We equip surgical skills labs, where trainees practise keyhole surgery on box trainers. They need a camera arm that they can guide by hand and that can guide them in return.

Please design a six-axis force-feedback arm, with its stand, that holds an endoscope.

1. Hold camera handles of 23 to 30 mm diameter, with buttons and leads free. The scope's tip works from bench height upward, at about 50° to the level.
2. Carry 1 kg at the tool mount.
3. Reach 700 mm from the stand's turning axis to the wrist centre, and swing 45° to each side.
4. Turn the scope 120° each way about its own axis.
5. Within that reach, give 5 N continuously and 20 N briefly at the wrist centre.
6. Feel free in the hand: no play, and at most 2 N of drag at the wrist centre.
7. Stand and base fit into 520 x 420 mm, 350 mm high. Trainees look over them at a screen, so the elbow also stays below 350 mm above the bench. The space before the bench edge, also below bench height, is free.
8. Weigh at most 20 kg complete, so that one technician can set it up.
9. Bolt to the four M8 holes in our benches, 60 x 220 mm apart.
10. Run on 48 V DC at an average of 200 W, and talk to our computer by Ethernet.
11. When the stop button is pressed or power fails, the scope should stay where it is, yet a hand must still be able to move it. Releasing the button must not restart anything.
12. Allow rebalancing for another tool without taking the arm out of its stand.
13. Use is indoors and dry, for training only, never on patients.
14. We need 40 a year, at a making cost of about 12,000 euros each. A small precision machine shop builds them with two fitters. There is no budget for moulds or dies.

## Design

**What the hand and the scope ask**

A sideways push of 5 N at 700 mm asks 3.5 N m of the turning axis, and 20 N asks 14 N m. With two links of 425 mm, the shoulder and forearm drives each need 2.1 N m for 5 N. Weight is the larger load: links, wrist and scope put an estimated 10 N m on the shoulder. A motor that holds this by current alone would be too large to feel light.

**Keeping the elbow out of the view**

From wrist centre to tip, bracket and scope measure 380 mm. At 50° the wrist is therefore 290 mm above the tip. This decides how the arm stands.

| Choice | Taken | Alternative | Why it loses |
|---|---|---|---|
| Base | hung under the top of a cage, forearm rising from the elbow | standing on the bench, forearm dropping at least 14° | elbow top at 290 + 425 sin 14° - 20 cos 14° + 43 = 416 mm, over 350 (the forearm's axis runs 20 mm outside the elbow's) |
| Main reduction | steel rope between capstan and drum | gearbox | half a degree of play is 6 mm at 700 mm |
| Weight | spiral springs | counterweights | 9.9 N m on a 150 mm lever needs 6.7 kg, which breaks the 20 kg limit |
| Elbow motor | at the shoulder | at the elbow | 0.5 kg at 425 mm adds 2.1 N m to the shoulder |
| Link to the elbow | push rod on 27 mm cranks | rope loop on 54 mm pulleys | two strands need a bore above 54 mm; the rod fits the 42 mm bore of the housings' necks |
| Force sensing | motor current | six-axis force sensor | its price, some thousands of euros, does not fit the cost aim |

**Torque against need**

The three main motors are alike: 0.192 N m rated, 0.83 N m peak. The rope's centre runs at 4.9 mm radius on the capstans, 114.4 mm on the turret drum and 88.4 mm on the other two. That gives 23.3:1 and 18:1. Each wrist motor gives 0.03 x 44 x 0.78 = 1.03 N m.

| Axis | Needed, continuous | Rated / peak |
|---|---|---|
| Turret | 3.5 N m | 4.5 / 19 N m |
| Shoulder | 2.1 + 0.15 left by its spring | 3.5 / 15 N m |
| Forearm | 2.1 + 0.7 left by its spring | 3.5 / 15 N m |
| Roll, pitch | 0.98 (1 kg at 100 mm) | 1.03 / 3.1 N m |
| Tool roll | 0.25 (1 kg, 25 mm off axis) | 1.03 / 3.1 N m |

What the springs leave is an estimate, to be tested.

**Ropes that never go slack**

Peak torque makes a difference of 0.83 / 0.0049 = 169 N between the rope's two legs. About 90 N of tension in each keeps the slack leg at 5 N and brings the tight one to 175 N. On the turret this pull acts 43 mm from the motor's face. On a bare 6 mm shaft it would bend with 7.5 N m, or 355 MPa. Each capstan's free end therefore runs in a bearing, held by a bridge.

**Springs that follow the weight**

Each spring pulls its cord with 2.3 N per mm. The spool lies 78 mm from the shoulder axis. With the scope, the shoulder's peg sits at 55 mm: 2.3 x 55 x 78 = 9.9 N m. The forearm's peg at 26 mm gives 4.7 N m. Further holes serve the bare coupling and 1 kg. A lid on each spring sets its preload.

**A rod inside the arm**

The rod keeps the forearm's angle to the level independent of the shoulder. Its worst load comes at 35° of bend: (15 + 7.4) N m / (27 mm x sin 35°) = 1.45 kN. The 9.5 mm steel rod buckles at about 4.5 kN. It sweeps only one side of the line between the axes, so the 50.8 mm tube lies 17 mm to that side. The leads run beside the rod. 

Shoulder and elbow share housing, crank and bearing size, which saves set-ups at 40 a year.

**A wrist with little weight at its end**

The pitch motor sits 129 mm from the elbow and works the wrist through an outside rod. The tool motor lies in the barrel, mostly behind the pitch pivot. Pins in hidden tracks end roll and tool roll, so plain leads serve in place of slip rings.

**Making 40 a year without moulds**

| Pieces | Material | Process | What it asks of the shape |
|---|---|---|---|
| Cage plates, scope bar | 6061 | laser; foot and bar also countersunk | flat |
| Posts | 6063 profile | sawn, tapped | square ends |
| Base plate, cheeks, drums, bridges, housings, box, fork | 6061 | milled | rounded pocket corners |
| Cranks, levers, yoke, rod eyes, rope anchors | 7075 | milled | small, strong sections |
| Trunnion | 7075 | turned, milled | round, with two flats |
| Capstans, spindle | stainless 303 | turned; spindle also milled | grooves cut in the same set-up |
| Drive, elbow, roll and tool shafts, elbow rod | 42CrMo4 | turned, flats milled | plain diameters |
| Skirt, cover, dome halves, grips | resin | printed, painted | 2.5 to 3 mm walls |
| Arm and forearm tubes | 6061 | sawn, bonded, pinned | stock sizes |

Motors, bearings, ropes, springs, ball ends, buffers and connectors are bought.

**Leads and the stop circuit**

The leads of the two motors that ride on the turret and the wrist harness pass through the turret spindle's 25 mm bore. The harness loops round the shoulder, runs through the tube and loops outside the elbow to a plug on the forearm box. The enable button picks up a self-holding relay; the stop button drops it. Releasing the stop therefore restarts nothing. In a stop or power cut all six motors are shorted and so damp the arm.

A brake would hold the scope, but it would also lock it against the hand. On a main motor, its inertia would be felt at least 18² = 324 times over at the joint. I leave such brakes out.

**Assembly and service**

Boards, turret motor and skirt go on the base plate first. The turret is built on its spindle as a unit and set on; its rope is wound before dome and cover close it. Then come rod, tube, elbow, forearm and wrist, then the cage, and last the bracket with its scope. For rebalancing, the cover is lowered onto the cage foot, with the skirt propped up, as the same screws hold it, and one dome half drops out through the foot's bay. With the arm held (step 1), the spring is let down by its lid before a peg is moved.

**Check against the brief**

| Target | Verdict |
|---|---|
| Handles 23 to 30 mm | met: the clamp's horns are rounded to 1 mm about centres 6 mm to each side, so from a 30 to a 23 mm handle the thumb screws travel (15 + √(16² - 6²)) - (11.5 + √(12.5² - 6²)) = 7.4 mm. They have 8 mm and hold 22.4 to 30 mm; 7 mm would stop at 23.4 mm. Buttons and leads pass a 10 mm gap |
| Tip from bench height, at 50° | met: at 700 mm reach the pitch then stands at about 99°, within its 25 to 155° |
| 1 kg at the tool mount | met at the mount, 50 mm from the wrist; the pitch motor's limit is 1.03 / 9.81 = 105 mm, less what the barrel's own weight takes |
| Reach 700 mm | met: 817 mm |
| Swing 45° | met: about 53° before a level arm nears the cage's front corner |
| Scope turn 120° | met: 135° each way. A 23 mm handle sits √(16² - 6²) - √(12.5² - 6²) = 3.9 mm off the tool roll axis, so the other axes must move the wrist along an arc of that radius to turn the scope in place; step 4 spares them this |
| 5 N / 20 N | met by torque: 6.4 N / 27 N at 700 mm; the motors' heat at a continuous 5 N, under covers without a fan, has to be worked out and tested |
| Drag 2 N | to be tested |
| No play | missed at the wrist, whose three planetary gearboxes have some (step 3); the three rope drives and the elbow rod's ball ends are to be tested |
| 520 x 420 x 350 mm | met: 460 x 362 x 304 mm |
| Elbow below 350 mm | met: 194 mm at most |
| 20 kg | met by estimate: 17.3 kg, which leaves 2.7 kg for the stay and brakes of steps 1 and 2 |
| Four M8, 60 x 220 mm | met: four 9 mm holes at that spacing. The foot's bay begins 30 mm before the front pair and must hang free, so the buyer has to tell us where the bench edge lies |
| 48 V, Ethernet | provided for, with sockets and leads; the boards are to be tested |
| 200 W average | to be tested; peaks are fused at 15 A |
| Scope stays put in a stop | missed: the forearm may drift at about 0.8 rad/s and the scope's pitch sinks at about 1 rad/s (estimates; step 2) |
| Movable by hand; no restart | hand force to be tested; the self-holding relay is meant to prevent a restart, to be tested with the boards |
| Rebalancing in the stand | missed: pegs and spring lids can be reached there, but nothing holds the arm while a spring is let down (step 1); the reach is to be tried on the first unit |
| Indoors, dry, training only | met: shielded bearings, no further seals |
| 12,000 euros | not shown: prices and working hours have to be added up before release; served by current sensing, printed covers, and shared motors and housings |
| 40 a year, no moulds | no moulds or dies: met; the two fitters' hours for each arm are still to be worked out |

Two more weak spots remain. With the bracket off, the springs over-balance the arm by an estimated 1.6 to 1.8 N m and would swing it up in a power cut, so tools are changed with the drives off and the arm held (step 1). The bracket passes the fork by little more than 1 mm at the ends of pitch, so the tolerances between them have to be added up before the first unit confirms it.

The model that follows has none of these steps in it yet; 1, 2 and the answer to 3 hold up its release.

1. Add a rigid stay from cage to forearm that holds both links while the bracket is off or a spring is let down. Where it grips has to be worked out.
2. Give the forearm's drum, on the shoulder axis, and the pitch motor's lever, on the forearm box, a friction brake each that closes without current and slips under a hand. Its slip torque and weight, and whether other axes need one, have to be worked out.
3. Ask the buyer whether the scope may turn with some play, which leaves the wrist centre still. If not, the wrist needs gears without play, at a price and drag to be worked out.
4. Add slotted liners, 30 mm outside, that centre thinner handles in the clamps and leave buttons and leads free.

design.py (build123d, millimetres) builds the pieces and their assembly, and ends with product, the parts list, where each made piece names the folder of its shop programs. Its other words: bodies: what moves as one, the first standing still; joins: how the copies of a body hold; joints: a tree, each at 0 in the pose drawn; stops: copies that meet at the end of a range; loops: pins that close a linkage; couples: gears, screws, belts and cables; springs: their two ends; cables: drawn only; order: each copy with the way it comes from, and how far; show: about six seconds of the product at work; stands: false if it is held, hung or bolted down; mounted: what a wall, door or bench holds; yearly: how many are made in a year; spec: the ratings, loads, sizes and flows of such a product; drives: what moves each axis; tools: tool points with their payload. Part 1 of 4:

FILE: design.py
"""Six-axis force-feedback arm, hung upside down in a cage, holding an endoscope."""
import functools
from math import acos, cos, degrees, hypot, radians, sin, sqrt, tan

from build123d import *

# ---- Axes. Heights of base and turret count from the mounting face; each link has x along it, y across, z to the outside of the elbow.
SHOULDER_Z, UPPER_ARM, FOREARM = 178, 425, 425
TUBE_OUT, STEM_OUT, STEM_SIDE = 17, 20, 31
POSE = dict(turret=8, shoulder=23, elbow=113, roll=-10, pitch=143, spin=-60)
RANGE = dict(turret=(-100, 100), shoulder=(-5, 100), elbow=(35, 145), roll=(-165, 165), pitch=(25, 155), spin=(-135, 135))
FOREARM_RANGE = (14, 120)  # below level; the third motor sets this angle, and the elbow follows

# ---- Cage
PROFILE, POST_LENGTH, POST_CORE, CAGE_PLATE = 30, 284, 6.8, 7.94
CAGE_FRONT, CAGE_REAR, CAGE_SIDE, FOOT_REAR = 57, -166, 166, -198
POSTS = [(x, y) for x in (CAGE_FRONT, CAGE_REAR) for y in (-CAGE_SIDE, CAGE_SIDE)]
BAY_X, BAY_DEPTH, BAY_HALF = 30, 110, 141
BENCH_BOLTS = [(x, y) for x in (-170, -110) for y in (-110, 110)]  # M8 into the bench
STOP_BOX_AT, STOP_BOX, STOP_BOX_SCREW, TAB_W = (-288, -149), 56, 20, 64
STOP_BOX_SCREWS = [Vector(k * STOP_BOX_SCREW, k * STOP_BOX_SCREW) for k in (-1, 1)]

# ---- Base
BASE_R, BASE_TOP, SEAM_Z, WALL, BASE_EDGE = 136, 92, 55, 3, 10
REAR_X, REAR_HALF, REAR_R = -198, 42, 20
GRIP_X, GRIP_LENGTH, GRIP_Y, GRIP_HEIGHT = -21, 74, 104, 28
GRIP_FLANGE, GRIP_SCREW_X, GRIP_SCREW_Y = 4, 18, 96.5
TOWER_TOP, TOWER_FRONT, TOWER_REAR, TOWER_HALF, TOWER_EDGE, TOWER_BLEND = 202, -90, (-187, -173), (50, 43), 9, 3
OPENING_R = 117
PANEL_X, PANEL_Z, PANEL_W, PANEL_H, PANEL_T = 134, 18, 30, 28, 1.21
ROCKER_CUT, BUTTON_Z, BUTTON_D = (19.2, 13), 43, 12  # cut-out of a 21 x 15 rocker switch
SOCKET_Z, SOCKET_D, SOCKET_YS = 24, 16, (-27, 0, 27)
GUARD_Z, GUARD_HALF, GUARD_LEG, GUARD_BEND, GUARD_BAR, GUARD_RIB = 44, 34, 16, 16, 7.938, 10
PLATE_T, PLATE_GAP = 10, 3.4
MOUNT_R, MOUNT_ANGLES = 110, (65, 140, 220, 295)
COVER_SCREWS = [(104, 73), (104, -73), (-150, 68), (-150, -68)]
BOARD_T, BOARD_LIFT, BOARD_INSET = 1.6, 6, 4
AMPLIFIER, CONTROLLER, POWER = (110, 44), (100, 46), (100, 46)
AMPLIFIER_X, BOARD_Y = 81, 69
AMPLIFIER_PLUGS = dict(one_motor=(-20, -22), two_motors=(2, -22), power=(-46, 0), signal=(46, 0))
PLUG_PEG_Y, PLUG_PEGS, WRIST_PLUG_PEGS = -17.1, (-20, -3.4, 7.3), (-22.35, -17.65, -4.85, 8.85)
CONTROLLER_PLUGS = dict(ethernet=(-45, 0), rear=(-24, -17), front=(24, -17), power=(0, -17))
POWER_PLUGS = dict(inlet=(-43.5, 4), stop=(-43.5, -9.5), switch=(43.5, -7), enable=(43.5, 7), rear=(-4, 17), front=(32, 17), logic=(16, 17))
BUNDLE_D, BUNDLE_CLIPS = 8, [(-130, -56, -110), (-98, -66, -100)]  # x, y and the way to the screw of the clips that keep the leads from the stop pin and the drum
LEAD_D, LEAD_CLIPS = 5, [(-98, 66, 100), (-130, 56, 110), (84, -62, -90)]
CLIP_W, CLIP_T, CLIP_LEG = 10, 1.2, 8

# ---- Main motors and ropes
MOTOR_D, MOTOR_L, ENCODER_D, ENCODER_L = 40, 71, 32, 11
MOTOR_SHAFT, MOTOR_SHAFT_L, MOTOR_PILOT, MOTOR_BOLT_R, MOTOR_FLANGE = 6, 29, 15, 11, 4
MOTOR_SOCKET = Vector(0, -19, -76)  # beside the encoder, inside the can's outline
MOTOR_RATED, MOTOR_PEAK = 0.192, 0.83
CAPSTAN_D, CAPSTAN_FROM, CAPSTAN_HUB, CAPSTAN_SCREW_Z = 9, 4.5, 12, 26
CAPSTAN_BEARING, TURRET_CAPSTAN_BEARING = (12, 21, 5), (8, 16, 5)  # on the free ends; at rated torque they leave each motor's own bearing 23 N of the rope's pull
TURRET_OVERHANG = 30  # the turret's rope pulls hardest, so its motor stands this much further back from it
BRIDGE_END, BRIDGE_LIP, BRIDGE_WALL, BRIDGE_FOOT, BRIDGE_GRIP, BRIDGE_BOLT_X, BRIDGE_BOLT_Y = 28.5, 1.5, 3.5, 11, 17, 18, 16.5
GROOVE_PITCH, GROOVE_DEPTH, GROOVE_FLOOR, GROOVE_TO = 0.9, 0.2, 0.35, 21.5
ROPE, ROPE_Z, WRAPS = 0.8, 13, 4  # the wraps and their walk take 15.3 mm of the turret's 19 mm rim, and 11.3 of the others' 13.5
NOTCH_W, NOTCH_FROM, NOTCH_IN, NOTCH_BEND, LUG_W, LUG_IN = 38, 9.5, 31, 5, 10, 8  # depths count from the rim
ANCHOR_IN, ANCHOR_L, ANCHOR_W, ANCHOR_T, ANCHOR_TRAVEL, ANCHOR_SCREW_Y, ANCHOR_ROPE_Y = 20, 14, 30, 6, 6, 5.5, 12
SWAGE_D, SWAGE_L = 3.2, 4

# ---- Turret axis
TURRET_BEARING = (35, 55, 10)
SPINDLE_BORE, SPINDLE_PILOT, SPINDLE_FLANGE_Z, SPINDLE_TOP, SPINDLE_SLOT = 25, 40, 21, 64, 22
SPINDLE_BOLTS = [(x, y) for x in (-25, 25) for y in (-17, 17)]
HUB_Z, HUB_PILOT, HUB_BOLT_R = 24, 62, 39
TURRET_R, TURRET_Z, DECK_Z, RIM_FOOT, RIM_TOP, RIM_T = 114, 54, 66, 51, 70, 3
TURRET_ROPE_Z = (RIM_FOOT + RIM_TOP) / 2
TURRET_MOTOR_X, TURRET_MOTOR_Z = -142, TURRET_ROPE_Z + ROPE_Z + TURRET_OVERHANG
PILLARS = [(-148, -30), (-148, 30)]
PILLAR_D, STOP_POST_D, STOP_R, STOP_ANGLE, STOP_POST_TOP, STOP_PIN, BUFFER_D, BUFFER_H = 15.875, 15.5, 106, 72, 40, 8, 20, 10

# ---- Shoulder
JOINT_BEARING = (15, 28, 7)
CHEEK_IN, CHEEK_OUT, CHEEK_HALF, CHEEK_KNEE, CHEEK_HEAD, CHEEK_EAR, CHEEK_BOLT_X = 32, 42, 72, 102, 40, 10, 62
DRUM_R, DRUM_IN, DRUM_WEB, DRUM_HUB, DRUM_OUT, DRUM_FLATS, DRUM_RIB = 88, 44.5, 53, 56, 58, 12, 10
MOTOR_X, MOTOR_REACH = 37, 95
MOTOR_Z = SHOULDER_Z - sqrt(MOTOR_REACH**2 - MOTOR_X**2)
BUFFER_R, BUFFER_ANGLES = 42, (-26.5, 121.5)
SHOULDER_PEG_RS, ELBOW_PEG_RS = (46, 55, 67), (16, 26, 41)  # holes for the bare coupling, the scope, and a load of 1 kg; the cord pulls 2.3 N a mm
SHOULDER_PEG_R, ELBOW_PEG_R = SHOULDER_PEG_RS[1], ELBOW_PEG_RS[1]
CORD, CORD_Y, ROLLER_D, ROLLER_W = 1.5, 62.5, 16, 5
SPOOL_D, SPOOL_W, SPOOL_FLANGE, SPOOL_LIP, KNOT_D = 13, 7, 21, 0.8, 7  # two dead turns and 1.3 working turns lie side by side
ARBOR_BEARING = (8, 16, 5)
CORD_LEADS = (0, 11)  # the shoulder's cord leaves its spool plumb under the axis; the elbow's aside, as the forearm's weight lies beside its line
BARREL_XS = [lead - (SPOOL_D + CORD) / 2 for lead in CORD_LEADS]
BARREL_Z, BARREL_R, BARREL_BORE, BARREL_IN, BARREL_FLOOR, BARREL_OUT, BARREL_BOLT_X = 100, 32, 56, 68, 74, 101, 20
LID_BORE, LID_IN, LID_OUT, LID_BOSS, LID_FLATS, INDEX_Y, INDEX_HOLES = 50, 95, 105, 28, 24, 98, 18
STRIP_T, STRIP_W, STRIP_PITCH, STRIP_HALF_TURNS, STRIP_Y = 0.8, 20, 1.2, 33, 74.5
ARBOR_END, HOOK_SLOT = 108, 2.6
WASHER_D, WASHER_T, SHIM = 18.8, 3.2, 0.2  # a shim's thickness follows from the measured depths of its seats, before a bearing goes in

# ---- Dome. Valley rows: x, half width, floor
DOME_R, DOME_Z, DOME_WALL, CREST = 114, 175, 2.5, 15
VALLEY = [(125, 54, 86), (100, 40, 116), (70, 31, 143), (35, 28.2, 158), (0, 28.2, 164), (-40, 28.2, 166), (-80, 29, 166), (-125, 35, 160)]
SLOT_FRONT, SLOT_REAR, SLOT_HALF = 72, -50, 27.5
SLOT_LIP = 2  # inside the slot's long edges
RIB_Y, RIB_D, RIB_PROUD, RIB_FROM, RIB_TO = 77, 13, 3, -18, 66
DOME_FOOT, DOME_SCREW_X, DOME_SCREW_Z, DOME_STANDOFF = 77, 63, 85, 40

# ---- Joint housing, the same at shoulder and elbow; the tube leaves toward -x
DISC_R, DISC_FACE, DISC_OPEN, BOSS_D, BOSS_TOP, CAP_TOP = 43, 26, 9.5, 36, 29, 32
TUBE_D, TUBE_WALL, COLLAR_X = 50.8, 1.6, 50
POCKET_R, POCKET_FLOOR, SPIGOT_L, NECK_BORE, NECK_BORE_END, HORN_X = 37, 19, 21, 42, 16, 32
PLATE_IN, PLATE_OUT, PLATE_SEAT, PLATE_BOLT_R, PLATE_BOLT_ANGLES = 7.5, 13, 5, 40, (90, 30, -30, -90, -150)
CRANK, CRANK_PIN_Y, BALL_W, ROD_END_L = 27, 10.5, 8, 27
ROD_D, ROD_STUD, ROD_NUT, ROD_SPARE, ROD_RELIEF = 9.525, 9, 2.7, 2.5, 1.5
ROD_FLATS, ROD_FLATS_L, ROD_FLATS_BACK = 8, 14, 16  # beyond the tube's end
SLOT_R, PIN_ANGLE, LEAD_R, LEAD_ANGLE = 26, -10, 32, 142
ELBOW_BUFFER_D, ELBOW_BUFFER_H, STOP_SLOT_W = 16, 7, 17
ELBOW_OVERRUN, CRANK_NECK_D = 4, 17  # degrees that the buffer gives, for which the crank's neck leaves the ball end room
TUBE_PIN, TUBE_PIN_L, ARM_PIN_IN = 3, 6, 10  # pins that set the bonded tubes' twist, flush under the paint
HARNESS_POST_X, HARNESS_ANGLE, HARNESS_Y, HARNESS_HOLE, GROMMET_D = -32, 240, 8, 10, 5

# ---- Wrist drives
GEAR_D, GEAR_L, GEAR_PILOT, GEAR_BOLT_R, GEAR_SHAFT, GEAR_FLATS, GEAR_SHAFT_L = 26, 30, 14, 10, 8, 6, 13
FLAT_MOTOR_D, FLAT_MOTOR_L, SENSOR_D, SENSOR_L = 22, 19, 16, 6  # 55 mm with the gearbox; root, box and barrel have room for 55.5, 61.5 and 61
GEAR_PLUG = Vector(0, -11.5, -51.5)
GEAR_RATIO, GEAR_YIELD, GEAR_RATED, GEAR_PEAK = 44, 0.78, 0.03, 0.09
GEAR_BORE, GEAR_WALL, SLEEVE_D, SLEEVE_L, GEAR_SOCKET = 26.5, 3, 28, 12, 10
SLEEVE_PIN, SLEEVE_PIN_L, SLEEVE_PIN_R = 2, 6, 12.2  # clocks the stem or the nose
PLUG_D, PLUG_L, PLUG_FLANGE, PLUG_LIP, PLUG_RECESS, PLUG_FLOOR, PLUG_WALL = 26.4, 3.9, 30, 1.2, 18, 2, 4.5
PLUG_SCREW, PLUG_SCREW_L, PLUG_SCREW_Z, PLUG_GROOVE_R = 2, 2.5, 2.2, 12.8
ROLL_BEARING, PITCH_BEARING, LEVER_BEARING, EYE_BEARING = (12, 21, 5), (12, 21, 5), (20, 27, 4), (4, 11, 4)
ROLL_HEAD, ROLL_FLATS, ROLL_TANG, SET_SCREW_X = 15, 9.5, 9.5, 8.5
TRACK_R, TRACK_DEPTH, TRACK_PIN, TRACK_PIN_L, TRACK_PIN_IN = 12.3, 3.3, 3, 8, 4.5  # stops of roll and spin
PITCH_STOP_R, PITCH_STOP_PIN, PITCH_STOP_L, PITCH_BUFFER_D, PITCH_BUFFER_H = 17, 4, 12, 7, 4.2

# ---- Forearm
ROOT_IN, ROOT_OUT, ROOT_HUB, ROOT_TANG, ROOT_REAR, ROOT_FACE, CASE_D = 14, 22, 29.5, 25, -32, 26, 33
STEM_D, STEM_WAIST, STEM_HEAD, STEM_END = 25, (58, 82), 30, 102
BOX_FROM, BOX_TO, BOX_HALF, BOX_TOP, BOX_SPLIT, BOX_EDGE, PITCH_MOTOR_X = 112, 165, 36, 19, -15.5, 3, 129
PITCH_MOTOR_Y, PITCH_MOTOR_TURN, BOX_TANG_TO = 28, 45, 111.5
BOX_SOCKET, LID_SCREWS = (148.5, -23), [(160.5, -29), (160.5, 29)]
FORE_TUBE_D, FORE_TUBE_WALL, FORE_TUBE_GRIP = 20.637, 1.6, 14
FORK_FROM, FORK_SOCKET_TO, FORK_SOCKET_D, FORK_IN, FORK_OUT, FORK_HUB_D = -108, -84, 26, 20, 36, 25
FORK_THICK, FORK_THIN, FORK_EDGE, FORK_SOCKETS = 11, 7.5, 4, [(-88, 15), (-77, 26)]
FORK_BORE, FORK_BORE_L, FORK_POCKET_R, FORK_POCKET_FLOOR, FORK_THROAT = 16, 8.5, 6.5, 9, (-88.5, 8.5, 3.5)  # wire way, and room for the sockets' tails
SOCKET_PLATE_SEAT, SOCKET_PLATE_T, SOCKET_PLATE_RIM, SOCKET_PLATE_SCREWS = -10, 6, 1.2, [(-66, 27), (-91, 28)]
LEVER, LEVER_HUB, LEVER_OUT, ROD_Y, EYE_T, EYE_D, EYE_L, PITCH_ROD_D, PITCH_ROD_PIN = 27, 21, 43, 47.5, 7, 14.5, 17, 7.938, 8
LEVER_FLOOR, LEVER_SET_Y = PITCH_MOTOR_Y + GEAR_SHAFT_L, 39.3
FORK_SHELL = dict(thread=9, pitch=0.6, flats=8.2, flange=10, lip=1.2, behind=19.5, nut=(11, 2), nose=7, body=9.5, rise=17, reach=14)  # push-pull connector, size 0B
BOX_SHELL = dict(thread=12, pitch=1, flats=10.5, flange=14, lip=1.5, behind=21.5, nut=(14, 2.5), nose=9, body=12, rise=23, reach=17)  # size 1B
SHELL_THREAD_L, SHELL_NOSE_L, SHELL_CUPS, SHELL_PLAY = 9, 10, 3.5, 0.15

# ---- Barrel and tool
YOKE_FROM, YOKE_STEP, YOKE_FACE, SHELF_Y, SHELF_END, COVER_D, COVER_SEAT, COVER_END, NOSE_D, NOSE_END = -29, -20, -7, 19.7, 18, 36, 32, -70, 30, 34
LEAD_LOOP_X, COVER_LEAD_X, LEAD_SLOT, PLUG_SLOT = -16.5, -64.5, 4, 12
COVER_LEAD_ANGLES, COVER_FIX_X, COVER_FIX_ANGLES = (0, 135), -24.5, (90, 180)  # the second lead's grommet and the cover's screws
COUPLING_FACE, COUPLING_THREAD, COUPLING_PILOT, PILOT_L, DOWEL_R, DOWEL_OUT = 50, 26, 10, 7, 8.7, 6
THREAD_FROM, HUB_TANG_TO = 45.5, 39.5  # the key stands out further than the thread holds, so the collar can't start on a bracket that is turned wrong
COLLAR_FROM, COLLAR_LOBES_FROM, COLLAR_TO, COLLAR_D, LOBES, TOOL_FLANGE = 41, 46, 56, 44, 6, 4
BLOCK_FROM, BLOCK_TO, BLOCK_D, BAR_Z, BAR_W, BAR_T, BAR_FROM, BAR_TO = 58, 86, 32, -21.5, 24, 4.76, 72, 251
BAR_TAIL, BAR_TAIL_TO, BAR_BOLTS = (-10, 1), 90, [(76, -6), (82, -1)]  # the bar's tail and its screws pass the fork at the ends of pitch and tool roll
CLAMP_XS, CLAMP_T, CLAMP_BOLT_Y, KNOB_X = (166, 223), 10, 8, 244
SCOPE_D, BOOT_FROM, SCOPE_FROM, SCOPE_TO, SCOPE_TIP, SCOPE_KEYS = 30, 98, 160, 308, 380, (194, 205)
CLAMP_TRAVEL = 8  # a handle of 23 mm takes 7.4
CLAMP_D, CLAMP_OFFSET, CLAMP_GAP = 39, 1.5, 10  # the scope's buttons and leads pass through the gap

# ---- Features
X, Y, Z, O = Vector(1, 0, 0), Vector(0, 1, 0), Vector(0, 0, 1), Vector(0, 0, 0)
UP = (Align.CENTER, Align.CENTER, Align.MIN)
THREAD_PITCH = {2: 0.4, 2.5: 0.45, 3: 0.5, 4: 0.7, 5: 0.8, 6: 1, 8: 1.25}
CLEARANCE = {2.5: 2.9, 3: 3.4, 4: 4.5, 5: 5.5, 6: 6.6, 8: 9}
COUNTERBORE = {4: 7.6, 5: 9.5}
LEAD_IN, TIGHT, SEAT_TIGHT, HUB_TIGHT, SLIP, GLUE_GAP = 0.4, 0.02, 0.016, 0.03, 0.03, 0.2
HOLES, SECTIONS = [], []  # hole table and turned sections of the pieces built so far


def frame(at, way, x=None):
    """A place whose z points along way."""
    return Location(Plane(Vector(at), x_dir=x, z_dir=way))


def on(place, point):
    return (place * Pos(Vector(point))).position


def along(place, way):
    return on(place, way) - place.position


def polar(r, angle, z=0):
    return Vector(r * cos(radians(angle)), r * sin(radians(angle)), z)


def swung(r, angle, y=0):
    """A point at an angle from x toward z."""
    return Vector(r * cos(radians(angle)), y, r * sin(radians(angle)))


def boss(at, way, d, length, mode=Mode.ADD):
    with Locations(frame(at, way)):
        Cylinder(d / 2, length, align=UP, mode=mode)


def cone(at, way, d0, d1, length, mode=Mode.SUBTRACT):
    with Locations(frame(at, way)):
        Cone(d0 / 2, d1 / 2, length, align=UP, mode=mode)


def block(low, high, mode=Mode.ADD):
    with Locations(Vector(low)):
        Box(*(Vector(high) - Vector(low)), align=Align.MIN, mode=mode)


def hole(kind, at, way, d, depth, through=True, **more):
    HOLES.append(dict(kind=kind, at=Vector(at), way=Vector(way).normalized(), d=d, depth=depth, through=through, **more))
    boss(at, way, d, depth, Mode.SUBTRACT)


drilled = functools.partial(hole, "drill")
reamed = functools.partial(hole, "ream")


def seat(at, way, d, depth):
    """A bored H7 seat with its lead-in."""
    hole("seat", at, way, d, depth, through=False)
    cone(at, way, d + 2 * LEAD_IN, d, LEAD_IN)


def tapped(at, way, d, depth, through=False, pitch=None):
    pitch = pitch or THREAD_PITCH[d]
    pilot = depth if through else depth + 2 * pitch
    hole("tap", at, way, d, depth, through, pitch=pitch, pilot=pilot)
    if not through:
        boss(at, way, round(d - pitch, 1 if d > 3 else 2), pilot, Mode.SUBTRACT)


def countersunk(at, way, screw, depth, below=0):
    """For an ISO 10642 head, which may lie below a round face."""
    head = 2.24 * screw + 2 * below
    hole("drill", at, way, CLEARANCE[screw], depth, sink=head)
    cone(at, way, head, CLEARANCE[screw], (head - CLEARANCE[screw]) / 2)


def counterbored(at, way, screw, depth, head):
    drilled(at, way, CLEARANCE[screw], depth)
    hole("spotface", at, way, COUNTERBORE[screw], head, through=False)


def turned(*points, edge=0.4):
    """Revolves a half section of points (r, z), or (r, z, radius of the arc that ends there), with its square outer corners broken."""
    corners = [Vector(p[:2]) for p in points]
    turn = sum(a.cross(b).Z for a, b in zip(corners, corners[1:] + corners[:1]))
    section = []
    for k, p in enumerate(points):
        ahead = (k + 1) % len(points)
        come, go = corners[k] - corners[k - 1], corners[ahead] - corners[k]
        square = len(p) == len(points[ahead]) == 2 and abs(come.dot(go)) < 1e-6 and come.cross(go).Z * turn > 0
        if edge and square and p[0] and min(come.length, go.length) > 2.4 * edge:
            section += [tuple(corners[k] - come.normalized() * edge)[:2], tuple(corners[k] + go.normalized() * edge)[:2]]
        else:
            section.append(p)
    SECTIONS.append(section)
    with BuildSketch(Plane.XZ) as sketch:
        with BuildLine():
            for a, b in zip(section, section[1:] + section[:1]):
                RadiusArc(a[:2], b[:2], b[2]) if len(b) == 3 else Line(a[:2], b)
        make_face()
    revolve(sketch.sketch, Axis.Z)


def two_flats(d, across):
    """A round with two flats across x, the drive of every hub."""
    with BuildSketch() as sketch:
        Circle(d / 2)
        Rectangle(across, 2 * d, mode=Mode.INTERSECT)
        fillet(sketch.vertices(), 2.1)
    return sketch.sketch


def drive_socket(place, d, across, depth, over=-HUB_TIGHT):
    """Tight on its tang, and drawn on by the end screw, so that a reversing torque finds no play."""
    extrude(place * two_flats(d + over, across + over), depth, mode=Mode.SUBTRACT)


def drive_tang(place, d, across, length):
    """Two flats from place to the shaft's end, with a lead-in."""
    with BuildPart() as waste:
        boss(O, Z, d + 1, length + 1)
        with BuildPart(mode=Mode.SUBTRACT) as tang:
            extrude(two_flats(d - 0.02, across), length)
            chamfer(tang.edges().group_by(Axis.Z)[-1], LEAD_IN)
    add(place * waste.part, mode=Mode.SUBTRACT)


def wrapped(*circles):
    """The outline of a band round circles (x, y, r), given counter-clockwise."""
    with BuildSketch() as sketch:
        ends = []
        for (x0, y0, r0), (x1, y1, r1) in zip(circles, circles[1:] + circles[:1]):
            run = Vector(x1 - x0, y1 - y0)
            out = run.normalized().rotate(Axis.Z, -degrees(acos((r0 - r1) / run.length)))
            ends.append((Vector(x0, y0) + out * r0, Vector(x1, y1) + out * r1))
        with BuildLine():
            for (a, b), (c, _) in zip(ends, ends[1:] + ends[:1]):
                Line(a, b)
                TangentArc(b, c, tangent=b - a)
        make_face()
    return sketch.sketch


# ---- Cage
def post_outline():
    side = [(15, -14), (15, -4.1), (12.8, -4.1), (12.8, -8.25), (10.5, -8.25), (6, -3.75), (6, 3.75), (10.5, 8.25), (12.8, 8.25), (12.8, 4.1), (15, 4.1), (15, 14)]  # 30 x 30 profile, slot 8
    return [tuple(Vector(p).rotate(Axis.Z, 90 * k))[:2] for k in range(4) for p in side]


def make_post():
    with BuildPart() as part:
        with BuildSketch():
            Polygon(*post_outline(), align=None)
            Circle(POST_CORE / 2, mode=Mode.SUBTRACT)
        extrude(amount=POST_LENGTH)
        tapped(O, Z, 8, 16, through=True)
        tapped(Z * POST_LENGTH, -Z, 8, 16, through=True)
    return part.part


def make_cage_foot():
    front = CAGE_FRONT + PROFILE / 2
    with BuildPart() as part:
        with BuildSketch() as plan:
            with Locations(((front + FOOT_REAR) / 2, 0)):
                Rectangle(front - FOOT_REAR, 2 * CAGE_SIDE + PROFILE)
            with Locations((STOP_BOX_AT[0] - TAB_W / 2, -CAGE_SIDE - PROFILE / 2)):
                Rectangle(CAGE_REAR - STOP_BOX_AT[0], TAB_W, align=Align.MIN)
            with BuildLine():
                Polyline((BAY_X, -BAY_HALF), (front + 1, -BAY_HALF), (front + 1, BAY_HALF), (BAY_X, BAY_HALF))
                RadiusArc((BAY_X, BAY_HALF), (BAY_X - BAY_DEPTH, BAY_HALF - BAY_DEPTH), -BAY_DEPTH)
                Line((BAY_X - BAY_DEPTH, BAY_HALF - BAY_DEPTH), (BAY_X - BAY_DEPTH, BAY_DEPTH - BAY_HALF))
                RadiusArc((BAY_X - BAY_DEPTH, BAY_DEPTH - BAY_HALF), (BAY_X, -BAY_HALF), -BAY_DEPTH)
            make_face(mode=Mode.SUBTRACT)
            fillet([v for v in plan.vertices() if abs(v.X - front) < 0.01 or v.X < FOOT_REAR + 0.01 and v.Y > -CAGE_SIDE or v.X < STOP_BOX_AT[0]], 2)
            with Locations(*BENCH_BOLTS):
                Circle(CLEARANCE[8] / 2, mode=Mode.SUBTRACT)
        extrude(amount=CAGE_PLATE)
        for x, y in POSTS:
            countersunk((x, y, 0), Z, 8, CAGE_PLATE)
        for p in STOP_BOX_SCREWS:
            countersunk(Vector(STOP_BOX_AT) + p, Z, 4, CAGE_PLATE)
    return part.part


def make_cage_top():
    with BuildPart() as part:
        with BuildSketch():
            with Locations(((CAGE_FRONT + CAGE_REAR) / 2, 0)):
                RectangleRounded(CAGE_FRONT - CAGE_REAR + PROFILE, 2 * CAGE_SIDE + PROFILE, 2)
            with Locations(*POSTS, *(polar(MOUNT_R, a) for a in MOUNT_ANGLES), *COVER_SCREWS[2:]):  # the rear cover screws come out through it
                Circle(CLEARANCE[8] / 2, mode=Mode.SUBTRACT)
        extrude(amount=CAGE_PLATE)
    return part.part


# ---- Base
def base_outline(inset):
    return wrapped((0, 0, BASE_R - inset), (REAR_X + REAR_R, REAR_HALF, REAR_R - inset), (REAR_X + REAR_R, -REAR_HALF, REAR_R - inset))


def hand_recesses(grow):
    with BuildSketch() as sketch:
        with Locations((GRIP_X, GRIP_Y + 30), (GRIP_X, -GRIP_Y - 30)):
            RectangleRounded(GRIP_LENGTH + 2 * grow, 60 + 2 * grow, 6 + grow)
    return sketch.sketch


def board_holes(size):
    return [(i * (size[0] / 2 - BOARD_INSET), j * (size[1] / 2 - BOARD_INSET), 0) for i in (-1, 1) for j in (-1, 1)]


BOARDS = [*((Rot(0, 0, a) * Pos(0, AMPLIFIER_X), AMPLIFIER) for a in (90, -90)), (Pos(0, BOARD_Y), CONTROLLER), (Pos(0, -BOARD_Y), POWER)]
STANDOFFS = [(place * Pos(p)).position for place, size in BOARDS for p in board_holes(size)]
GRIP_SCREWS = [(GRIP_X + end * GRIP_SCREW_X, side * GRIP_SCREW_Y) for side in (1, -1) for end in (-1, 1)]
STOP_POSTS = [tuple(polar(STOP_R, a))[:2] for a in (-STOP_ANGLE, STOP_ANGLE)]
CLIPS = {d: [Pos(x, y, PLATE_T) * Rot(0, 0, a) for x, y, a in places] for d, places in ((BUNDLE_D, BUNDLE_CLIPS), (LEAD_D, LEAD_CLIPS))}
CLIP_SCREWS = [on(clip, X * (d / 2 + CLIP_LEG)) for d, clips in CLIPS.items() for clip in clips]


def make_base_plate():
    with BuildPart() as part:
        with BuildSketch():
            add(base_outline(PLATE_GAP))
            add(hand_recesses(PLATE_GAP), mode=Mode.SUBTRACT)
        extrude(amount=PLATE_T)
        block((PANEL_X - WALL - 0.4, -30, 0), (BASE_R, 30, PLATE_T), Mode.SUBTRACT)
        seat(Z * PLATE_T, -Z, SPINDLE_PILOT, 3.5)
        for a in MOUNT_ANGLES:
            tapped(polar(MOUNT_R, a, PLATE_T), -Z, 8, PLATE_T, through=True)
        for p in STANDOFFS + [Vector(p) for p in GRIP_SCREWS]:
            tapped(p + Z * PLATE_T, -Z, 3, PLATE_T, through=True)
        for p in CLIP_SCREWS:
            tapped(p, -Z, 4, PLATE_T, through=True)
        for x, y in SPINDLE_BOLTS:
            countersunk((x, y, 0), Z, 5, PLATE_T)
        for x, y in PILLARS + STOP_POSTS:
            countersunk((x, y, 0), Z, 6, PLATE_T)
        for x, y in COVER_SCREWS:
            counterbored((x, y, 0), Z, 4, PLATE_T, 4.5)
    return part.part


def make_skirt():
    with BuildPart() as part:
        extrude(base_outline(0), SEAM_Z)
        chamfer(part.edges().group_by(Axis.Z)[-1], 0.5)
        with BuildPart(mode=Mode.SUBTRACT):
            extrude(base_outline(WALL), SEAM_Z - 4)
            extrude(base_outline(WALL + 2), SEAM_Z)
            block((REAR_X, -GUARD_HALF - 7, GUARD_Z - 7), (REAR_X + GUARD_RIB, GUARD_HALF + 7, SEAM_Z - 1), Mode.SUBTRACT)
            block((PANEL_X - WALL, -29, 0), (BASE_R, 29, SEAM_Z), Mode.SUBTRACT)
        extrude(hand_recesses(0), GRIP_HEIGHT, mode=Mode.SUBTRACT)
        with BuildSketch(Plane.XY.offset(SEAM_Z)):  # the lip that locates the cover
            add(base_outline(WALL + 0.3))
            add(base_outline(WALL + 2), mode=Mode.SUBTRACT)
            with Locations(*COVER_SCREWS):
                Circle(8, mode=Mode.SUBTRACT)
        extrude(amount=2.5)
        for x, y in COVER_SCREWS:
            boss((x, y, PLATE_T), Z, 15, SEAM_Z - PLATE_T)
            boss((x, y, PLATE_T), Z, 4.8, SEAM_Z, Mode.SUBTRACT)
        block((PANEL_X, -PANEL_W / 2 - 0.3, PANEL_Z - PANEL_H / 2 - 0.3), (BASE_R + 1, PANEL_W / 2 + 0.3, PANEL_Z + PANEL_H / 2 + 0.3), Mode.SUBTRACT)
        block((PANEL_X - WALL - 1, -11.5, PANEL_Z - 8), (BASE_R, 11.5, PANEL_Z + 8), Mode.SUBTRACT)
        boss((BASE_R - 1, 0, BUTTON_Z), X, BUTTON_D + 4, 2, Mode.SUBTRACT)
        boss((BASE_R, 0, BUTTON_Z), -X, BUTTON_D + 0.4, 10, Mode.SUBTRACT)
        for y in SOCKET_YS:
            boss((REAR_X, y, SOCKET_Z), X, SOCKET_D + 0.4, WALL, Mode.SUBTRACT)
        for side in (-1, 1):
            boss((REAR_X, side * GUARD_HALF, GUARD_Z), X, CLEARANCE[4], GUARD_RIB, Mode.SUBTRACT)
    return part.part


def make_grip_left():
    """Lines a hand recess. It stays on the base plate, so that the skirt lifts over the turret."""
    with BuildPart() as part:
        extrude(hand_recesses(WALL), GRIP_HEIGHT + WALL)
        block((GRIP_X - GRIP_SCREW_X - 10, GRIP_SCREW_Y - 4, PLATE_T), (GRIP_X + GRIP_SCREW_X + 10, GRIP_Y, PLATE_T + GRIP_FLANGE))
        extrude(hand_recesses(0), GRIP_HEIGHT, mode=Mode.SUBTRACT)
        extrude(base_outline(WALL + 0.4), SEAM_Z, mode=Mode.INTERSECT)
        split(bisect_by=Plane.XZ, keep=Keep.BOTTOM)
        for x, y in GRIP_SCREWS[:2]:
            boss((x, y, PLATE_T), Z, 3.6, GRIP_FLANGE, Mode.SUBTRACT)
    return part.part


def make_grip_right():
    with BuildPart() as part:
        add(mirror(make_grip_left(), Plane.XZ, mode=Mode.PRIVATE))
    return part.part


def make_plug_guard():
    reach = GUARD_LEG + GUARD_BEND
    with BuildPart() as part:
        with BuildLine() as path:
            FilletPolyline((0, -GUARD_HALF), (reach, -GUARD_HALF), (reach, GUARD_HALF), (0, GUARD_HALF), radius=GUARD_BEND)
        with BuildSketch(Plane((0, -GUARD_HALF, 0), z_dir=X)):
            Circle(GUARD_BAR / 2)
        sweep(path=path.line)
        for side in (-1, 1):
            tapped((0, side * GUARD_HALF, 0), X, 4, 9)
    return part.part


def cover_body(inset):
    with BuildPart() as part:
        extrude(Pos(0, 0, SEAM_Z) * base_outline(inset), BASE_TOP - SEAM_Z - inset)
        fillet(part.edges().group_by(Axis.Z)[-1], BASE_EDGE - inset)
        with BuildPart() as tower:
            for z, rear, half in zip((BASE_TOP - BASE_EDGE, TOWER_TOP - inset), TOWER_REAR, TOWER_HALF):
                with BuildSketch(Plane.XY.offset(z)):
                    with Locations(((TOWER_FRONT + rear + inset) / 2, 0)):
                        Rectangle(TOWER_FRONT - rear - inset, 2 * (half - inset))
            loft()
            fillet([e for e in tower.edges() if e.center().Z > BASE_TOP and e.center().X < TOWER_FRONT - 1], TOWER_EDGE - inset)
            boss(O, Z, 2 * (OPENING_R + 0.5 + inset), TOWER_TOP, Mode.SUBTRACT)
        if not inset:
            root = [e for e in part.edges() if all(abs((e @ t).Z - BASE_TOP) < 0.01 for t in (0, 0.5, 1)) and e in part.edges(Select.NEW) and hypot((e @ 0.5).X, (e @ 0.5).Y) > OPENING_R + 2]
            fillet(root, TOWER_BLEND)
    return part.part


def make_base_cover():
    with BuildPart() as part:
        add(cover_body(0))
        chamfer(part.edges().group_by(Axis.Z)[0], 0.5)
        add(cover_body(WALL), mode=Mode.SUBTRACT)
        boss(O, Z, 2 * OPENING_R, TOWER_TOP, Mode.SUBTRACT)
        for x, y in COVER_SCREWS:
            boss((x, y, SEAM_Z), Z, 15, 16)
            boss((x, y, SEAM_Z), Z, 5.1, 12, Mode.SUBTRACT)
    return part.part


def make_switch_panel():
    with BuildPart() as part:
        with BuildSketch():
            RectangleRounded(PANEL_W, PANEL_H, 1.5)
            Rectangle(*ROCKER_CUT, mode=Mode.SUBTRACT)
        extrude(amount=PANEL_T)
    return part.part


def board(size, pegs=()):
    with BuildPart() as part:
        with BuildSketch():
            Rectangle(*size)
            with Locations(*board_holes(size)):
                Circle(1.6, mode=Mode.SUBTRACT)
            for x in pegs:
                with Locations((x, PLUG_PEG_Y)):
                    Circle(1.5, mode=Mode.SUBTRACT)
        extrude(amount=BOARD_T)
    return part.part


def make_amplifier_board():
    return board(AMPLIFIER, PLUG_PEGS)


def make_wrist_amplifier_board():
    return board(AMPLIFIER, WRIST_PLUG_PEGS)


def make_controller_board():
    return board(CONTROLLER)


def make_power_board():
    return board(POWER)


def make_spindle():
    journal, bore, pilot = TURRET_BEARING[0] / 2, SPINDLE_BORE / 2, SPINDLE_PILOT / 2 - 0.01
    with BuildPart() as part:
        turned((bore, PLATE_T - 3), (pilot, PLATE_T - 3), (pilot, PLATE_T), (37.5, PLATE_T), (37.5, SPINDLE_FLANGE_Z), (20, SPINDLE_FLANGE_Z), (20, HUB_Z), (journal, HUB_Z),
               (journal, TURRET_Z - 0.5), (journal - 1.1, TURRET_Z - 0.5), (journal - 1.1, TURRET_Z + 2.5), (journal, TURRET_Z + 3.6), (journal, SPINDLE_TOP - 1.1),
               (journal - 1.1, SPINDLE_TOP), (bore, SPINDLE_TOP))  # M35 x 1.5 for the lock nut
        block((-40, -SPINDLE_SLOT / 2, 0), (40, SPINDLE_SLOT / 2, SPINDLE_FLANGE_Z - 2), Mode.SUBTRACT)  # cable way
        for x, y in SPINDLE_BOLTS:
            tapped((x, y, PLATE_T), Z, 5, SPINDLE_FLANGE_Z - PLATE_T, through=True)
    return part.part


def make_motor_pillar():
    length = TURRET_MOTOR_Z - MOTOR_FLANGE - PLATE_T
    with BuildPart() as part:
        turned((0, 0), (PILLAR_D / 2, 0), (PILLAR_D / 2, length), (0, length))
        tapped(O, Z, 6, 12)
        tapped(Z * length, -Z, 6, 12)
    return part.part


def make_stop_post():
    length = STOP_POST_TOP - PLATE_T
    with BuildPart() as part:
        turned((0, 0), (STOP_POST_D / 2, 0), (STOP_POST_D / 2, length), (STOP_PIN / 2, length), (STOP_PIN / 2, length + BUFFER_H + 1), (0, length + BUFFER_H + 1))
        tapped(O, Z, 6, 12)
    return part.part


MOTOR_BOLTS = [polar(MOTOR_BOLT_R, 45 + 90 * k) for k in range(4)]
BRIDGE_BOLTS = [Vector(side * BRIDGE_BOLT_X, BRIDGE_BOLT_Y) for side in (-1, 1)]
TURRET_DRIVE = frame((TURRET_MOTOR_X, 0, TURRET_MOTOR_Z), -Z, -Y)


def motor_seat(place):
    """Recess, pilot and screw holes for a main motor, whose face lies at place."""
    way = along(place, Z)
    boss(place.position, -way, MOTOR_D + 1, 10, Mode.SUBTRACT)
    reamed(place.position, way, MOTOR_PILOT, MOTOR_FLANGE)
    for p in MOTOR_BOLTS:
        drilled(on(place, p), way, CLEARANCE[3], MOTOR_FLANGE)


def make_motor_plate():
    lugs = [(*tuple(on(TURRET_DRIVE, p))[:2], BRIDGE_FOOT / 2 + 0.5) for p in BRIDGE_BOLTS]
    with BuildPart() as part:
        outline = wrapped((*PILLARS[0], 10), (TURRET_MOTOR_X, 0, MOTOR_D / 2), (*PILLARS[1], 10), *lugs)
        extrude(Pos(0, 0, TURRET_MOTOR_Z) * outline, MOTOR_FLANGE, both=True)
        motor_seat(TURRET_DRIVE)
        block((TURRET_MOTOR_X, -(MOTOR_D + 1) / 2, TURRET_MOTOR_Z), (0, (MOTOR_D + 1) / 2, TURRET_MOTOR_Z + MOTOR_FLANGE), Mode.SUBTRACT)
        for x, y in PILLARS:
            drilled((x, y, TURRET_MOTOR_Z + MOTOR_FLANGE), -Z, CLEARANCE[6], 2 * MOTOR_FLANGE)
        for p in BRIDGE_BOLTS:
            drilled(on(TURRET_DRIVE, p - Z * MOTOR_FLANGE), -Z, CLEARANCE[4], 2 * MOTOR_FLANGE)
    return part.part


def rope_groove(overhang):
    """Keeps the wraps on a capstan apart."""
    root = CAPSTAN_D / 2
    with BuildPart(mode=Mode.PRIVATE) as turn:
        with BuildSketch(Plane.XZ):
            Polygon(*((root + r, side * (GROOVE_FLOOR / 2 + r)) for r, side in ((0, -1), (0.25, -1), (0.25, 1), (0, 1))), align=None)
        sweep(path=Edge.make_helix(GROOVE_PITCH, GROOVE_PITCH, root), is_frenet=True)
    for k in range(round((GROOVE_TO - CAPSTAN_FROM) / GROOVE_PITCH) + 1):
        add(Pos(0, 0, overhang + CAPSTAN_FROM + (k - 0.5) * GROOVE_PITCH) * turn.part, mode=Mode.SUBTRACT)


def make_capstan():
    """Its hub is the journal of the bridge's bearing; the set screw lies below its face."""
    relief, crest, hub = CAPSTAN_D / 2 - 0.1, CAPSTAN_D / 2 + GROOVE_DEPTH, CAPSTAN_SCREW_Z - 3
    with BuildPart() as part:
        turned((0, CAPSTAN_FROM), (crest, CAPSTAN_FROM), (crest, GROOVE_TO), (relief, GROOVE_TO), (relief, hub), (CAPSTAN_HUB / 2, hub), (CAPSTAN_HUB / 2, MOTOR_SHAFT_L), (0, MOTOR_SHAFT_L), edge=0.3)
        rope_groove(0)
        reamed(Z * CAPSTAN_FROM, Z, MOTOR_SHAFT + 0.01, MOTOR_SHAFT_L - CAPSTAN_FROM)
        tapped((CAPSTAN_HUB / 2, 0, CAPSTAN_SCREW_Z), -X, 3, 4, through=True)
    return part.part


def make_turret_capstan():
    relief, crest, journal = CAPSTAN_D / 2 - 0.1, CAPSTAN_D / 2 + GROOVE_DEPTH, (TURRET_CAPSTAN_BEARING[0] - SLIP) / 2
    hub, start, stop, end = (TURRET_OVERHANG + z for z in (CAPSTAN_FROM - 2.5, CAPSTAN_FROM, GROOVE_TO, MOTOR_SHAFT_L))
    with BuildPart() as part:
        turned((0, CAPSTAN_FROM), (CAPSTAN_HUB / 2, CAPSTAN_FROM), (CAPSTAN_HUB / 2, hub), (relief, hub), (relief, start), (crest, start), (crest, stop), (journal, stop), (journal, end), (0, end), edge=0.3)
        rope_groove(TURRET_OVERHANG)
        reamed(Z * CAPSTAN_FROM, Z, MOTOR_SHAFT + 0.01, MOTOR_SHAFT_L + 1.5 - CAPSTAN_FROM, through=False)
        tapped((CAPSTAN_HUB / 2, 0, CAPSTAN_SCREW_Z), -X, 3, 4, through=True)
    return part.part


def bridge(bearing, end):
    """Carries a capstan's free end; z counts from the motor's face. The bearing centres it: its screws are tightened before the rope is tensioned."""
    _, outside, width = bearing
    extrude(Pos(0, 0, MOTOR_FLANGE) * wrapped((0, 0, outside / 2 + BRIDGE_WALL), *((p.X, p.Y, BRIDGE_FOOT / 2) for p in BRIDGE_BOLTS[::-1])), end - MOTOR_FLANGE)
    block((-MOTOR_D, -MOTOR_D, 0), (MOTOR_D, BRIDGE_BOLT_Y - BRIDGE_FOOT / 2, end - width - BRIDGE_LIP), Mode.SUBTRACT)
    seat(Z * end, -Z, outside - SEAT_TIGHT, width)
    drilled(Z * (end - width), -Z, outside - 2, BRIDGE_LIP)


def make_capstan_bridge():
    with BuildPart() as part:
        bridge(CAPSTAN_BEARING, BRIDGE_END)
        for p in BRIDGE_BOLTS:
            counterbored(p + Z * BRIDGE_END, -Z, 4, BRIDGE_END - MOTOR_FLANGE, BRIDGE_END - MOTOR_FLANGE - BRIDGE_GRIP)
    return part.part


def make_turret_bridge():
    with BuildPart() as part:
        bridge(TURRET_CAPSTAN_BEARING, TURRET_OVERHANG + BRIDGE_END)
        for p in BRIDGE_BOLTS:
            tapped(p + Z * MOTOR_FLANGE, Z, 4, 10)
    return part.part


# ---- Turret
HUB_BOLTS = [polar(HUB_BOLT_R, 60 * k) for k in range(6)]
CHEEK_Y = (CHEEK_IN + CHEEK_OUT) / 2
BARREL_Y = (BARREL_IN + BARREL_OUT) / 2
DRUM_ROPE_Z = CHEEK_OUT - MOTOR_FLANGE + ROPE_Z
ANCHOR_SCREWS = [Y * side * ANCHOR_SCREW_Y for side in (-1, 1)]


def make_turret_hub():
    bore, width = (TURRET_BEARING[1] - SEAT_TIGHT) / 2, TURRET_BEARING[2]
    with BuildPart() as part:
        turned((bore, HUB_Z), (33, HUB_Z), (33, TURRET_Z - 7), (44, TURRET_Z - 7), (44, TURRET_Z), (HUB_PILOT / 2 - 0.01, TURRET_Z), (HUB_PILOT / 2 - 0.01, TURRET_Z + 3),
               (bore, TURRET_Z + 3), (bore, TURRET_Z - width), (25, TURRET_Z - width), (25, HUB_Z + width), (bore, HUB_Z + width))
        for p in HUB_BOLTS:
            tapped(p + Z * TURRET_Z, -Z, 4, 7, through=True)
    return part.part


def spacer(shaft, d, start, end):
    """Lies between two inner rings, so that a nut or screw clamps solid metal; it is as long as the shoulder between the outer rings."""
    with BuildPart() as part:
        turned((shaft / 2 + 0.05, start), (d / 2, start), (d / 2, end), (shaft / 2 + 0.05, end), edge=0.3)
    return part.part


def make_turret_spacer():
    return spacer(TURRET_BEARING[0], 41, HUB_Z + TURRET_BEARING[2], TURRET_Z - TURRET_BEARING[2])

def rope_notch(radius, level, underside):
    """Both ends of the rope turn in from the rim to their anchor; the lug between them carries the tension screw."""
    floor = level - ANCHOR_T / 2
    with BuildSketch() as rim:
        Circle(radius + 0.01)
        with Locations((radius, 0)):
            Rectangle(2 * ANCHOR_IN, 2 * ANCHOR_ROPE_Y + ROPE, mode=Mode.SUBTRACT)
        fillet([v for v in rim.vertices() if v.X > radius - 3], NOTCH_BEND)
        with Locations((radius - (NOTCH_FROM + NOTCH_IN) / 2, 0)):
            RectangleRounded(NOTCH_IN - NOTCH_FROM, NOTCH_W, 3.3, mode=Mode.SUBTRACT)
    with BuildSketch(Plane.XY.offset(floor)) as notch:
        with Locations((radius, 0)):
            Rectangle(2 * NOTCH_IN + 2, NOTCH_W + 2)
            RectangleRounded(2 * LUG_IN, LUG_W, 1, mode=Mode.SUBTRACT)
        add(rim.sketch, mode=Mode.SUBTRACT)
    extrude(notch.sketch, 3 * ANCHOR_T, mode=Mode.SUBTRACT)
    tapped((radius, 0, level), -X, 4, LUG_IN, through=True)
    for p in ANCHOR_SCREWS:
        tapped(p + (radius - ANCHOR_IN, 0, floor), -Z, 3, floor - underside, through=True)


def make_turret_drum():
    thick = DECK_Z - TURRET_Z
    with BuildPart() as part:
        with BuildSketch(Plane.XY.offset(RIM_FOOT)):
            Circle(TURRET_R)
            with Locations((-72, 0)):
                Circle(22, mode=Mode.SUBTRACT)
            with GridLocations(104, 136, 2, 2):
                Circle(19, mode=Mode.SUBTRACT)
        extrude(amount=RIM_TOP - RIM_FOOT)
        boss(Z * DECK_Z, Z, 2 * (TURRET_R - RIM_T), RIM_TOP - DECK_Z, Mode.SUBTRACT)
        boss(Z * TURRET_Z, -Z, 2 * (TURRET_R - RIM_T), TURRET_Z - RIM_FOOT, Mode.SUBTRACT)
        seat(Z * TURRET_Z, Z, HUB_PILOT, thick)
        rope_notch(TURRET_R, TURRET_ROPE_Z, TURRET_Z)
        for p in HUB_BOLTS:
            counterbored(p + Z * DECK_Z, -Z, 4, thick, 7)
        for side, x in zip((1, -1), BARREL_XS):
            reamed((0, side * CHEEK_Y, DECK_Z), -Z, 4, thick)
            for end in (-1, 1):
                counterbored((end * CHEEK_BOLT_X, side * CHEEK_Y, TURRET_Z), Z, 5, thick, 6)
                counterbored((side * x + end * BARREL_BOLT_X, side * BARREL_Y, TURRET_Z), Z, 4, thick, 7)
        reamed((-STOP_R, 0, DECK_Z), -Z, STOP_PIN - TIGHT, thick)
    return part.part


def make_rope_anchor():
    """Holds the swaged ends of one rope. The tension screw pushes it inward, and two screws in its slots lock it."""
    with BuildPart() as part:
        with BuildSketch():
            RectangleRounded(ANCHOR_L, ANCHOR_W, 1)
            with Locations(*ANCHOR_SCREWS):
                SlotCenterToCenter(ANCHOR_TRAVEL, CLEARANCE[3], mode=Mode.SUBTRACT)
        extrude(amount=ANCHOR_T)
        for y in (-ANCHOR_ROPE_Y, ANCHOR_ROPE_Y):  # the rope drops through the slit, and its stop is drawn into the bore
            block((-ANCHOR_L, y - ROPE, ANCHOR_T / 2 - 0.5), (ANCHOR_L, y + ROPE, ANCHOR_T), Mode.SUBTRACT)
            drilled((-ANCHOR_L / 2, y, ANCHOR_T / 2), X, SWAGE_D + 0.1, SWAGE_L + 1, through=False)
            cone((SWAGE_L + 1 - ANCHOR_L / 2, y, ANCHOR_T / 2), X, SWAGE_D + 0.1, 0, 1)
    return part.part


MOTOR_PLACE = frame((MOTOR_X, CHEEK_OUT - MOTOR_FLANGE, MOTOR_Z), Y, X)


def make_cheek():
    thick, ear = CHEEK_OUT - CHEEK_IN, swung(BUFFER_R, BUFFER_ANGLES[1]) + Z * SHOULDER_Z  # the ear carries the upper stop pin
    with BuildPart() as part:
        with BuildSketch(Plane.XZ.offset(-CHEEK_OUT)):
            add(wrapped((2 - CHEEK_HALF, DECK_Z + 2, 2), (CHEEK_HALF - 2, DECK_Z + 2, 2), (CHEEK_HALF - 10, CHEEK_KNEE, 10), (0, SHOULDER_Z, CHEEK_HEAD),
                        (ear.X, ear.Z, CHEEK_EAR), (10 - CHEEK_HALF, CHEEK_KNEE, 10)))
            with Locations((-MOTOR_X, MOTOR_Z)):
                Circle((MOTOR_D + 1) / 2, mode=Mode.SUBTRACT)
                with Locations((0, MOTOR_D / 2)):  # way for the other motor's plug
                    Circle(7, mode=Mode.SUBTRACT)
            with Locations((0, SHOULDER_Z)):
                Circle(12, mode=Mode.SUBTRACT)
            with Locations((0, 132)):
                SlotOverall(64, 22, mode=Mode.SUBTRACT)
        extrude(amount=thick)
        seat((0, CHEEK_OUT, SHOULDER_Z), -Y, JOINT_BEARING[1] - SEAT_TIGHT, JOINT_BEARING[2])
        motor_seat(MOTOR_PLACE)
        for p in BRIDGE_BOLTS:
            tapped(on(MOTOR_PLACE, p + Z * MOTOR_FLANGE), -Y, 4, thick, through=True)
        for a in BUFFER_ANGLES:
            reamed(swung(BUFFER_R, a, CHEEK_OUT) + Z * SHOULDER_Z, -Y, STOP_PIN - TIGHT, thick)
        for end in (-1, 1):
            tapped((end * DOME_SCREW_X, CHEEK_OUT, DOME_SCREW_Z), -Y, 4, thick, through=True)
            tapped((end * CHEEK_BOLT_X, CHEEK_Y, DECK_Z), Z, 5, 12)
        reamed((0, CHEEK_Y, DECK_Z), Z, 4 - TIGHT, 8, through=False)
    return part.part


def drum(side, peg_rs):
    """The rib lies along the link, toward y * side, and meets the buffers."""
    with BuildPart() as part:
        boss(Z * DRUM_IN, Z, 2 * DRUM_R, DRUM_OUT - DRUM_IN)
        with BuildSketch(Plane.XY.offset(DRUM_IN)) as recess:
            Circle(DRUM_R - 6)
            with Locations((DRUM_R, 0)):
                Rectangle(2 * NOTCH_IN + 8, NOTCH_W + 8, mode=Mode.SUBTRACT)
            Circle(14, mode=Mode.SUBTRACT)
            with Locations((0, side * DRUM_R / 2)):
                Rectangle(DRUM_RIB, DRUM_R, mode=Mode.SUBTRACT)
            fillet(recess.vertices(), 7)
        extrude(amount=DRUM_WEB - DRUM_IN, mode=Mode.SUBTRACT)
        boss(Z * CHEEK_OUT, Z, 19, DRUM_IN - CHEEK_OUT)
        for a in (45, 135, 180, 225, 315):
            boss(polar(56, a), Z, 36, DRUM_OUT, Mode.SUBTRACT)
        boss(Z * DRUM_HUB, Z, WASHER_D + 0.6, DRUM_OUT - DRUM_HUB, Mode.SUBTRACT)  # the end washer lies below the cord's roller
        drive_socket(Pos(0, 0, CHEEK_OUT), JOINT_BEARING[0], DRUM_FLATS, DRUM_HUB - CHEEK_OUT)
        rope_notch(DRUM_R, DRUM_ROPE_Z, DRUM_IN)
        for r in peg_rs:
            tapped((0, side * r, DRUM_OUT), -Z, 5, 7)
        tapped((0, -side * peg_rs[1], DRUM_OUT), -Z, 5, DRUM_OUT - DRUM_WEB, through=True)  # the cord peg's place when the arm stands upright
    return part.part


def make_shoulder_drum():
    return drum(1, SHOULDER_PEG_RS)


def make_elbow_drum():
    return drum(-1, ELBOW_PEG_RS)


def make_end_washer():
    with BuildPart() as part:
        turned((0, 0), (WASHER_D / 2, 0), (WASHER_D / 2, WASHER_T), (0, WASHER_T))
        countersunk(Z * WASHER_T, -Z, 4, WASHER_T)
    return part.part


def make_cord_peg():
    """Stands the cord's roller off the drum."""
    with BuildPart() as part:
        turned((0, DRUM_OUT), (4.3, DRUM_OUT), (4.3, CORD_Y - ROLLER_W / 2), (0, CORD_Y - ROLLER_W / 2), edge=0)
        drilled(Z * (CORD_Y - ROLLER_W / 2), -Z, 5.1, CORD_Y - ROLLER_W / 2 - DRUM_OUT)
    return part.part


def make_spring_barrel():
    foot = DECK_Z - BARREL_Z
    with BuildPart() as part:
        extrude(Pos(0, 0, BARREL_IN) * wrapped((0, 0, BARREL_R), (foot + 2, BARREL_R - 2, 2), (foot + 2, 2 - BARREL_R, 2)), BARREL_OUT - BARREL_IN)
        seat(Z * BARREL_OUT, -Z, BARREL_BORE, BARREL_OUT - BARREL_FLOOR)
        seat(Z * BARREL_IN, Z, ARBOR_BEARING[1] - SEAT_TIGHT, ARBOR_BEARING[2])
        drilled(Z * (BARREL_IN + ARBOR_BEARING[2]), Z, 14, 1)
        tapped((BARREL_R, 0, INDEX_Y), -X, 3, BARREL_R - BARREL_BORE / 2, through=True)
        for end in (-1, 1):
            tapped((foot, end * BARREL_BOLT_X, BARREL_Y), X, 4, 9)
    return part.part


def make_spring_lid():
    """A cup that holds the spring's outer hook. A spanner turns it to set the preload, and a screw locks it in one of its holes."""
    r, bore, floor = BARREL_BORE / 2 - 0.03, (ARBOR_BEARING[1] - SEAT_TIGHT) / 2, LID_OUT - ARBOR_BEARING[2]
    with BuildPart() as part:
        turned((LID_BORE / 2, BARREL_FLOOR), (r, BARREL_FLOOR), (r, BARREL_OUT), (LID_BOSS / 2, BARREL_OUT), (LID_BOSS / 2, LID_OUT), (bore, LID_OUT), (bore, floor), (7, floor), (7, LID_IN), (LID_BORE / 2, LID_IN))
        for x in (-LID_BOSS, LID_FLATS / 2):
            block((x, -LID_BOSS, BARREL_OUT), (x + LID_BOSS - LID_FLATS / 2, LID_BOSS, LID_OUT), Mode.SUBTRACT)
        with BuildSketch(Plane.YZ.offset(1 - LID_BORE / 2)):
            with Locations((0, BARREL_FLOOR)):
                SlotOverall(2 * (LID_IN - BARREL_FLOOR), 4.2, rotation=90)
        extrude(amount=-5, mode=Mode.SUBTRACT)
        for k in range(INDEX_HOLES):
            drilled(polar(r, 360 * k / INDEX_HOLES, INDEX_Y), -polar(1, 360 * k / INDEX_HOLES), 3.1, 4.5, through=False)
    return part.part


def make_spring_arbor():
    r, core, rim, high = ARBOR_BEARING[0] / 2, SPOOL_D / 2, SPOOL_FLANGE / 2, BARREL_IN - 0.5 - SPOOL_LIP
    low = high - SPOOL_W
    with BuildPart() as part:
        turned((0, low - SPOOL_LIP), (rim, low - SPOOL_LIP), (rim, low), (core, low), (core, high), (rim, high), (rim, high + SPOOL_LIP), (5.2, high + SPOOL_LIP), (5.2, BARREL_IN),
               (r, BARREL_IN), (r, LID_OUT), (3, LID_OUT), (3, LID_OUT + 0.8), (r, LID_OUT + 0.8), (r, ARBOR_END - LEAD_IN), (r - LEAD_IN, ARBOR_END), (0, ARBOR_END), edge=0)
        with BuildSketch(Plane.YZ.offset(r - 2)):  # open at the end, where the spring's inner hook slides in
            with Locations((0, ARBOR_END)):
                SlotCenterToCenter(2 * (ARBOR_END - STRIP_Y), HOOK_SLOT, rotation=90)
        extrude(amount=3, mode=Mode.SUBTRACT)
        drilled(Z * (low - SPOOL_LIP), Z, KNOT_D, SPOOL_LIP + SPOOL_W, through=False)  # the cord's knot lies in here
        drilled((0, core, high - 1.1), -Y, 2, core - KNOT_D / 2 + 0.3)  # the cord comes out beside the flange, and two dead turns take its pull
    return part.part


@functools.cache
def dome_body(inset):
    r = DOME_R - inset
    with BuildPart() as part:
        with BuildSketch(Plane.XZ):
            with BuildLine():
                Polyline((0, DOME_Z + r), (0, DECK_Z), (r, DECK_Z), (r, DOME_Z))
                RadiusArc((r, DOME_Z), (0, DOME_Z + r), -r)
            make_face()
        revolve(axis=Axis.Z)
        for x, half, floor in VALLEY:
            with BuildSketch(Plane.YZ.offset(x)):
                with BuildLine():
                    w, top = half + inset, DOME_Z + DOME_R + 20
                    Polyline((w, floor + half), (w, top), (-w, top), (-w, floor + half))
                    ThreePointArc((-w, floor + half), (0, floor - inset), (w, floor + half))
                make_face()
        loft(mode=Mode.SUBTRACT)
        on_dome = lambda p: abs(hypot(p.X, p.Y, max(p.Z - DOME_Z, 0)) - r) < 0.01
        fillet([e for e in part.edges().filter_by(GeomType.BSPLINE) if on_dome(e @ 0.5)], CREST - inset)
    return part.part
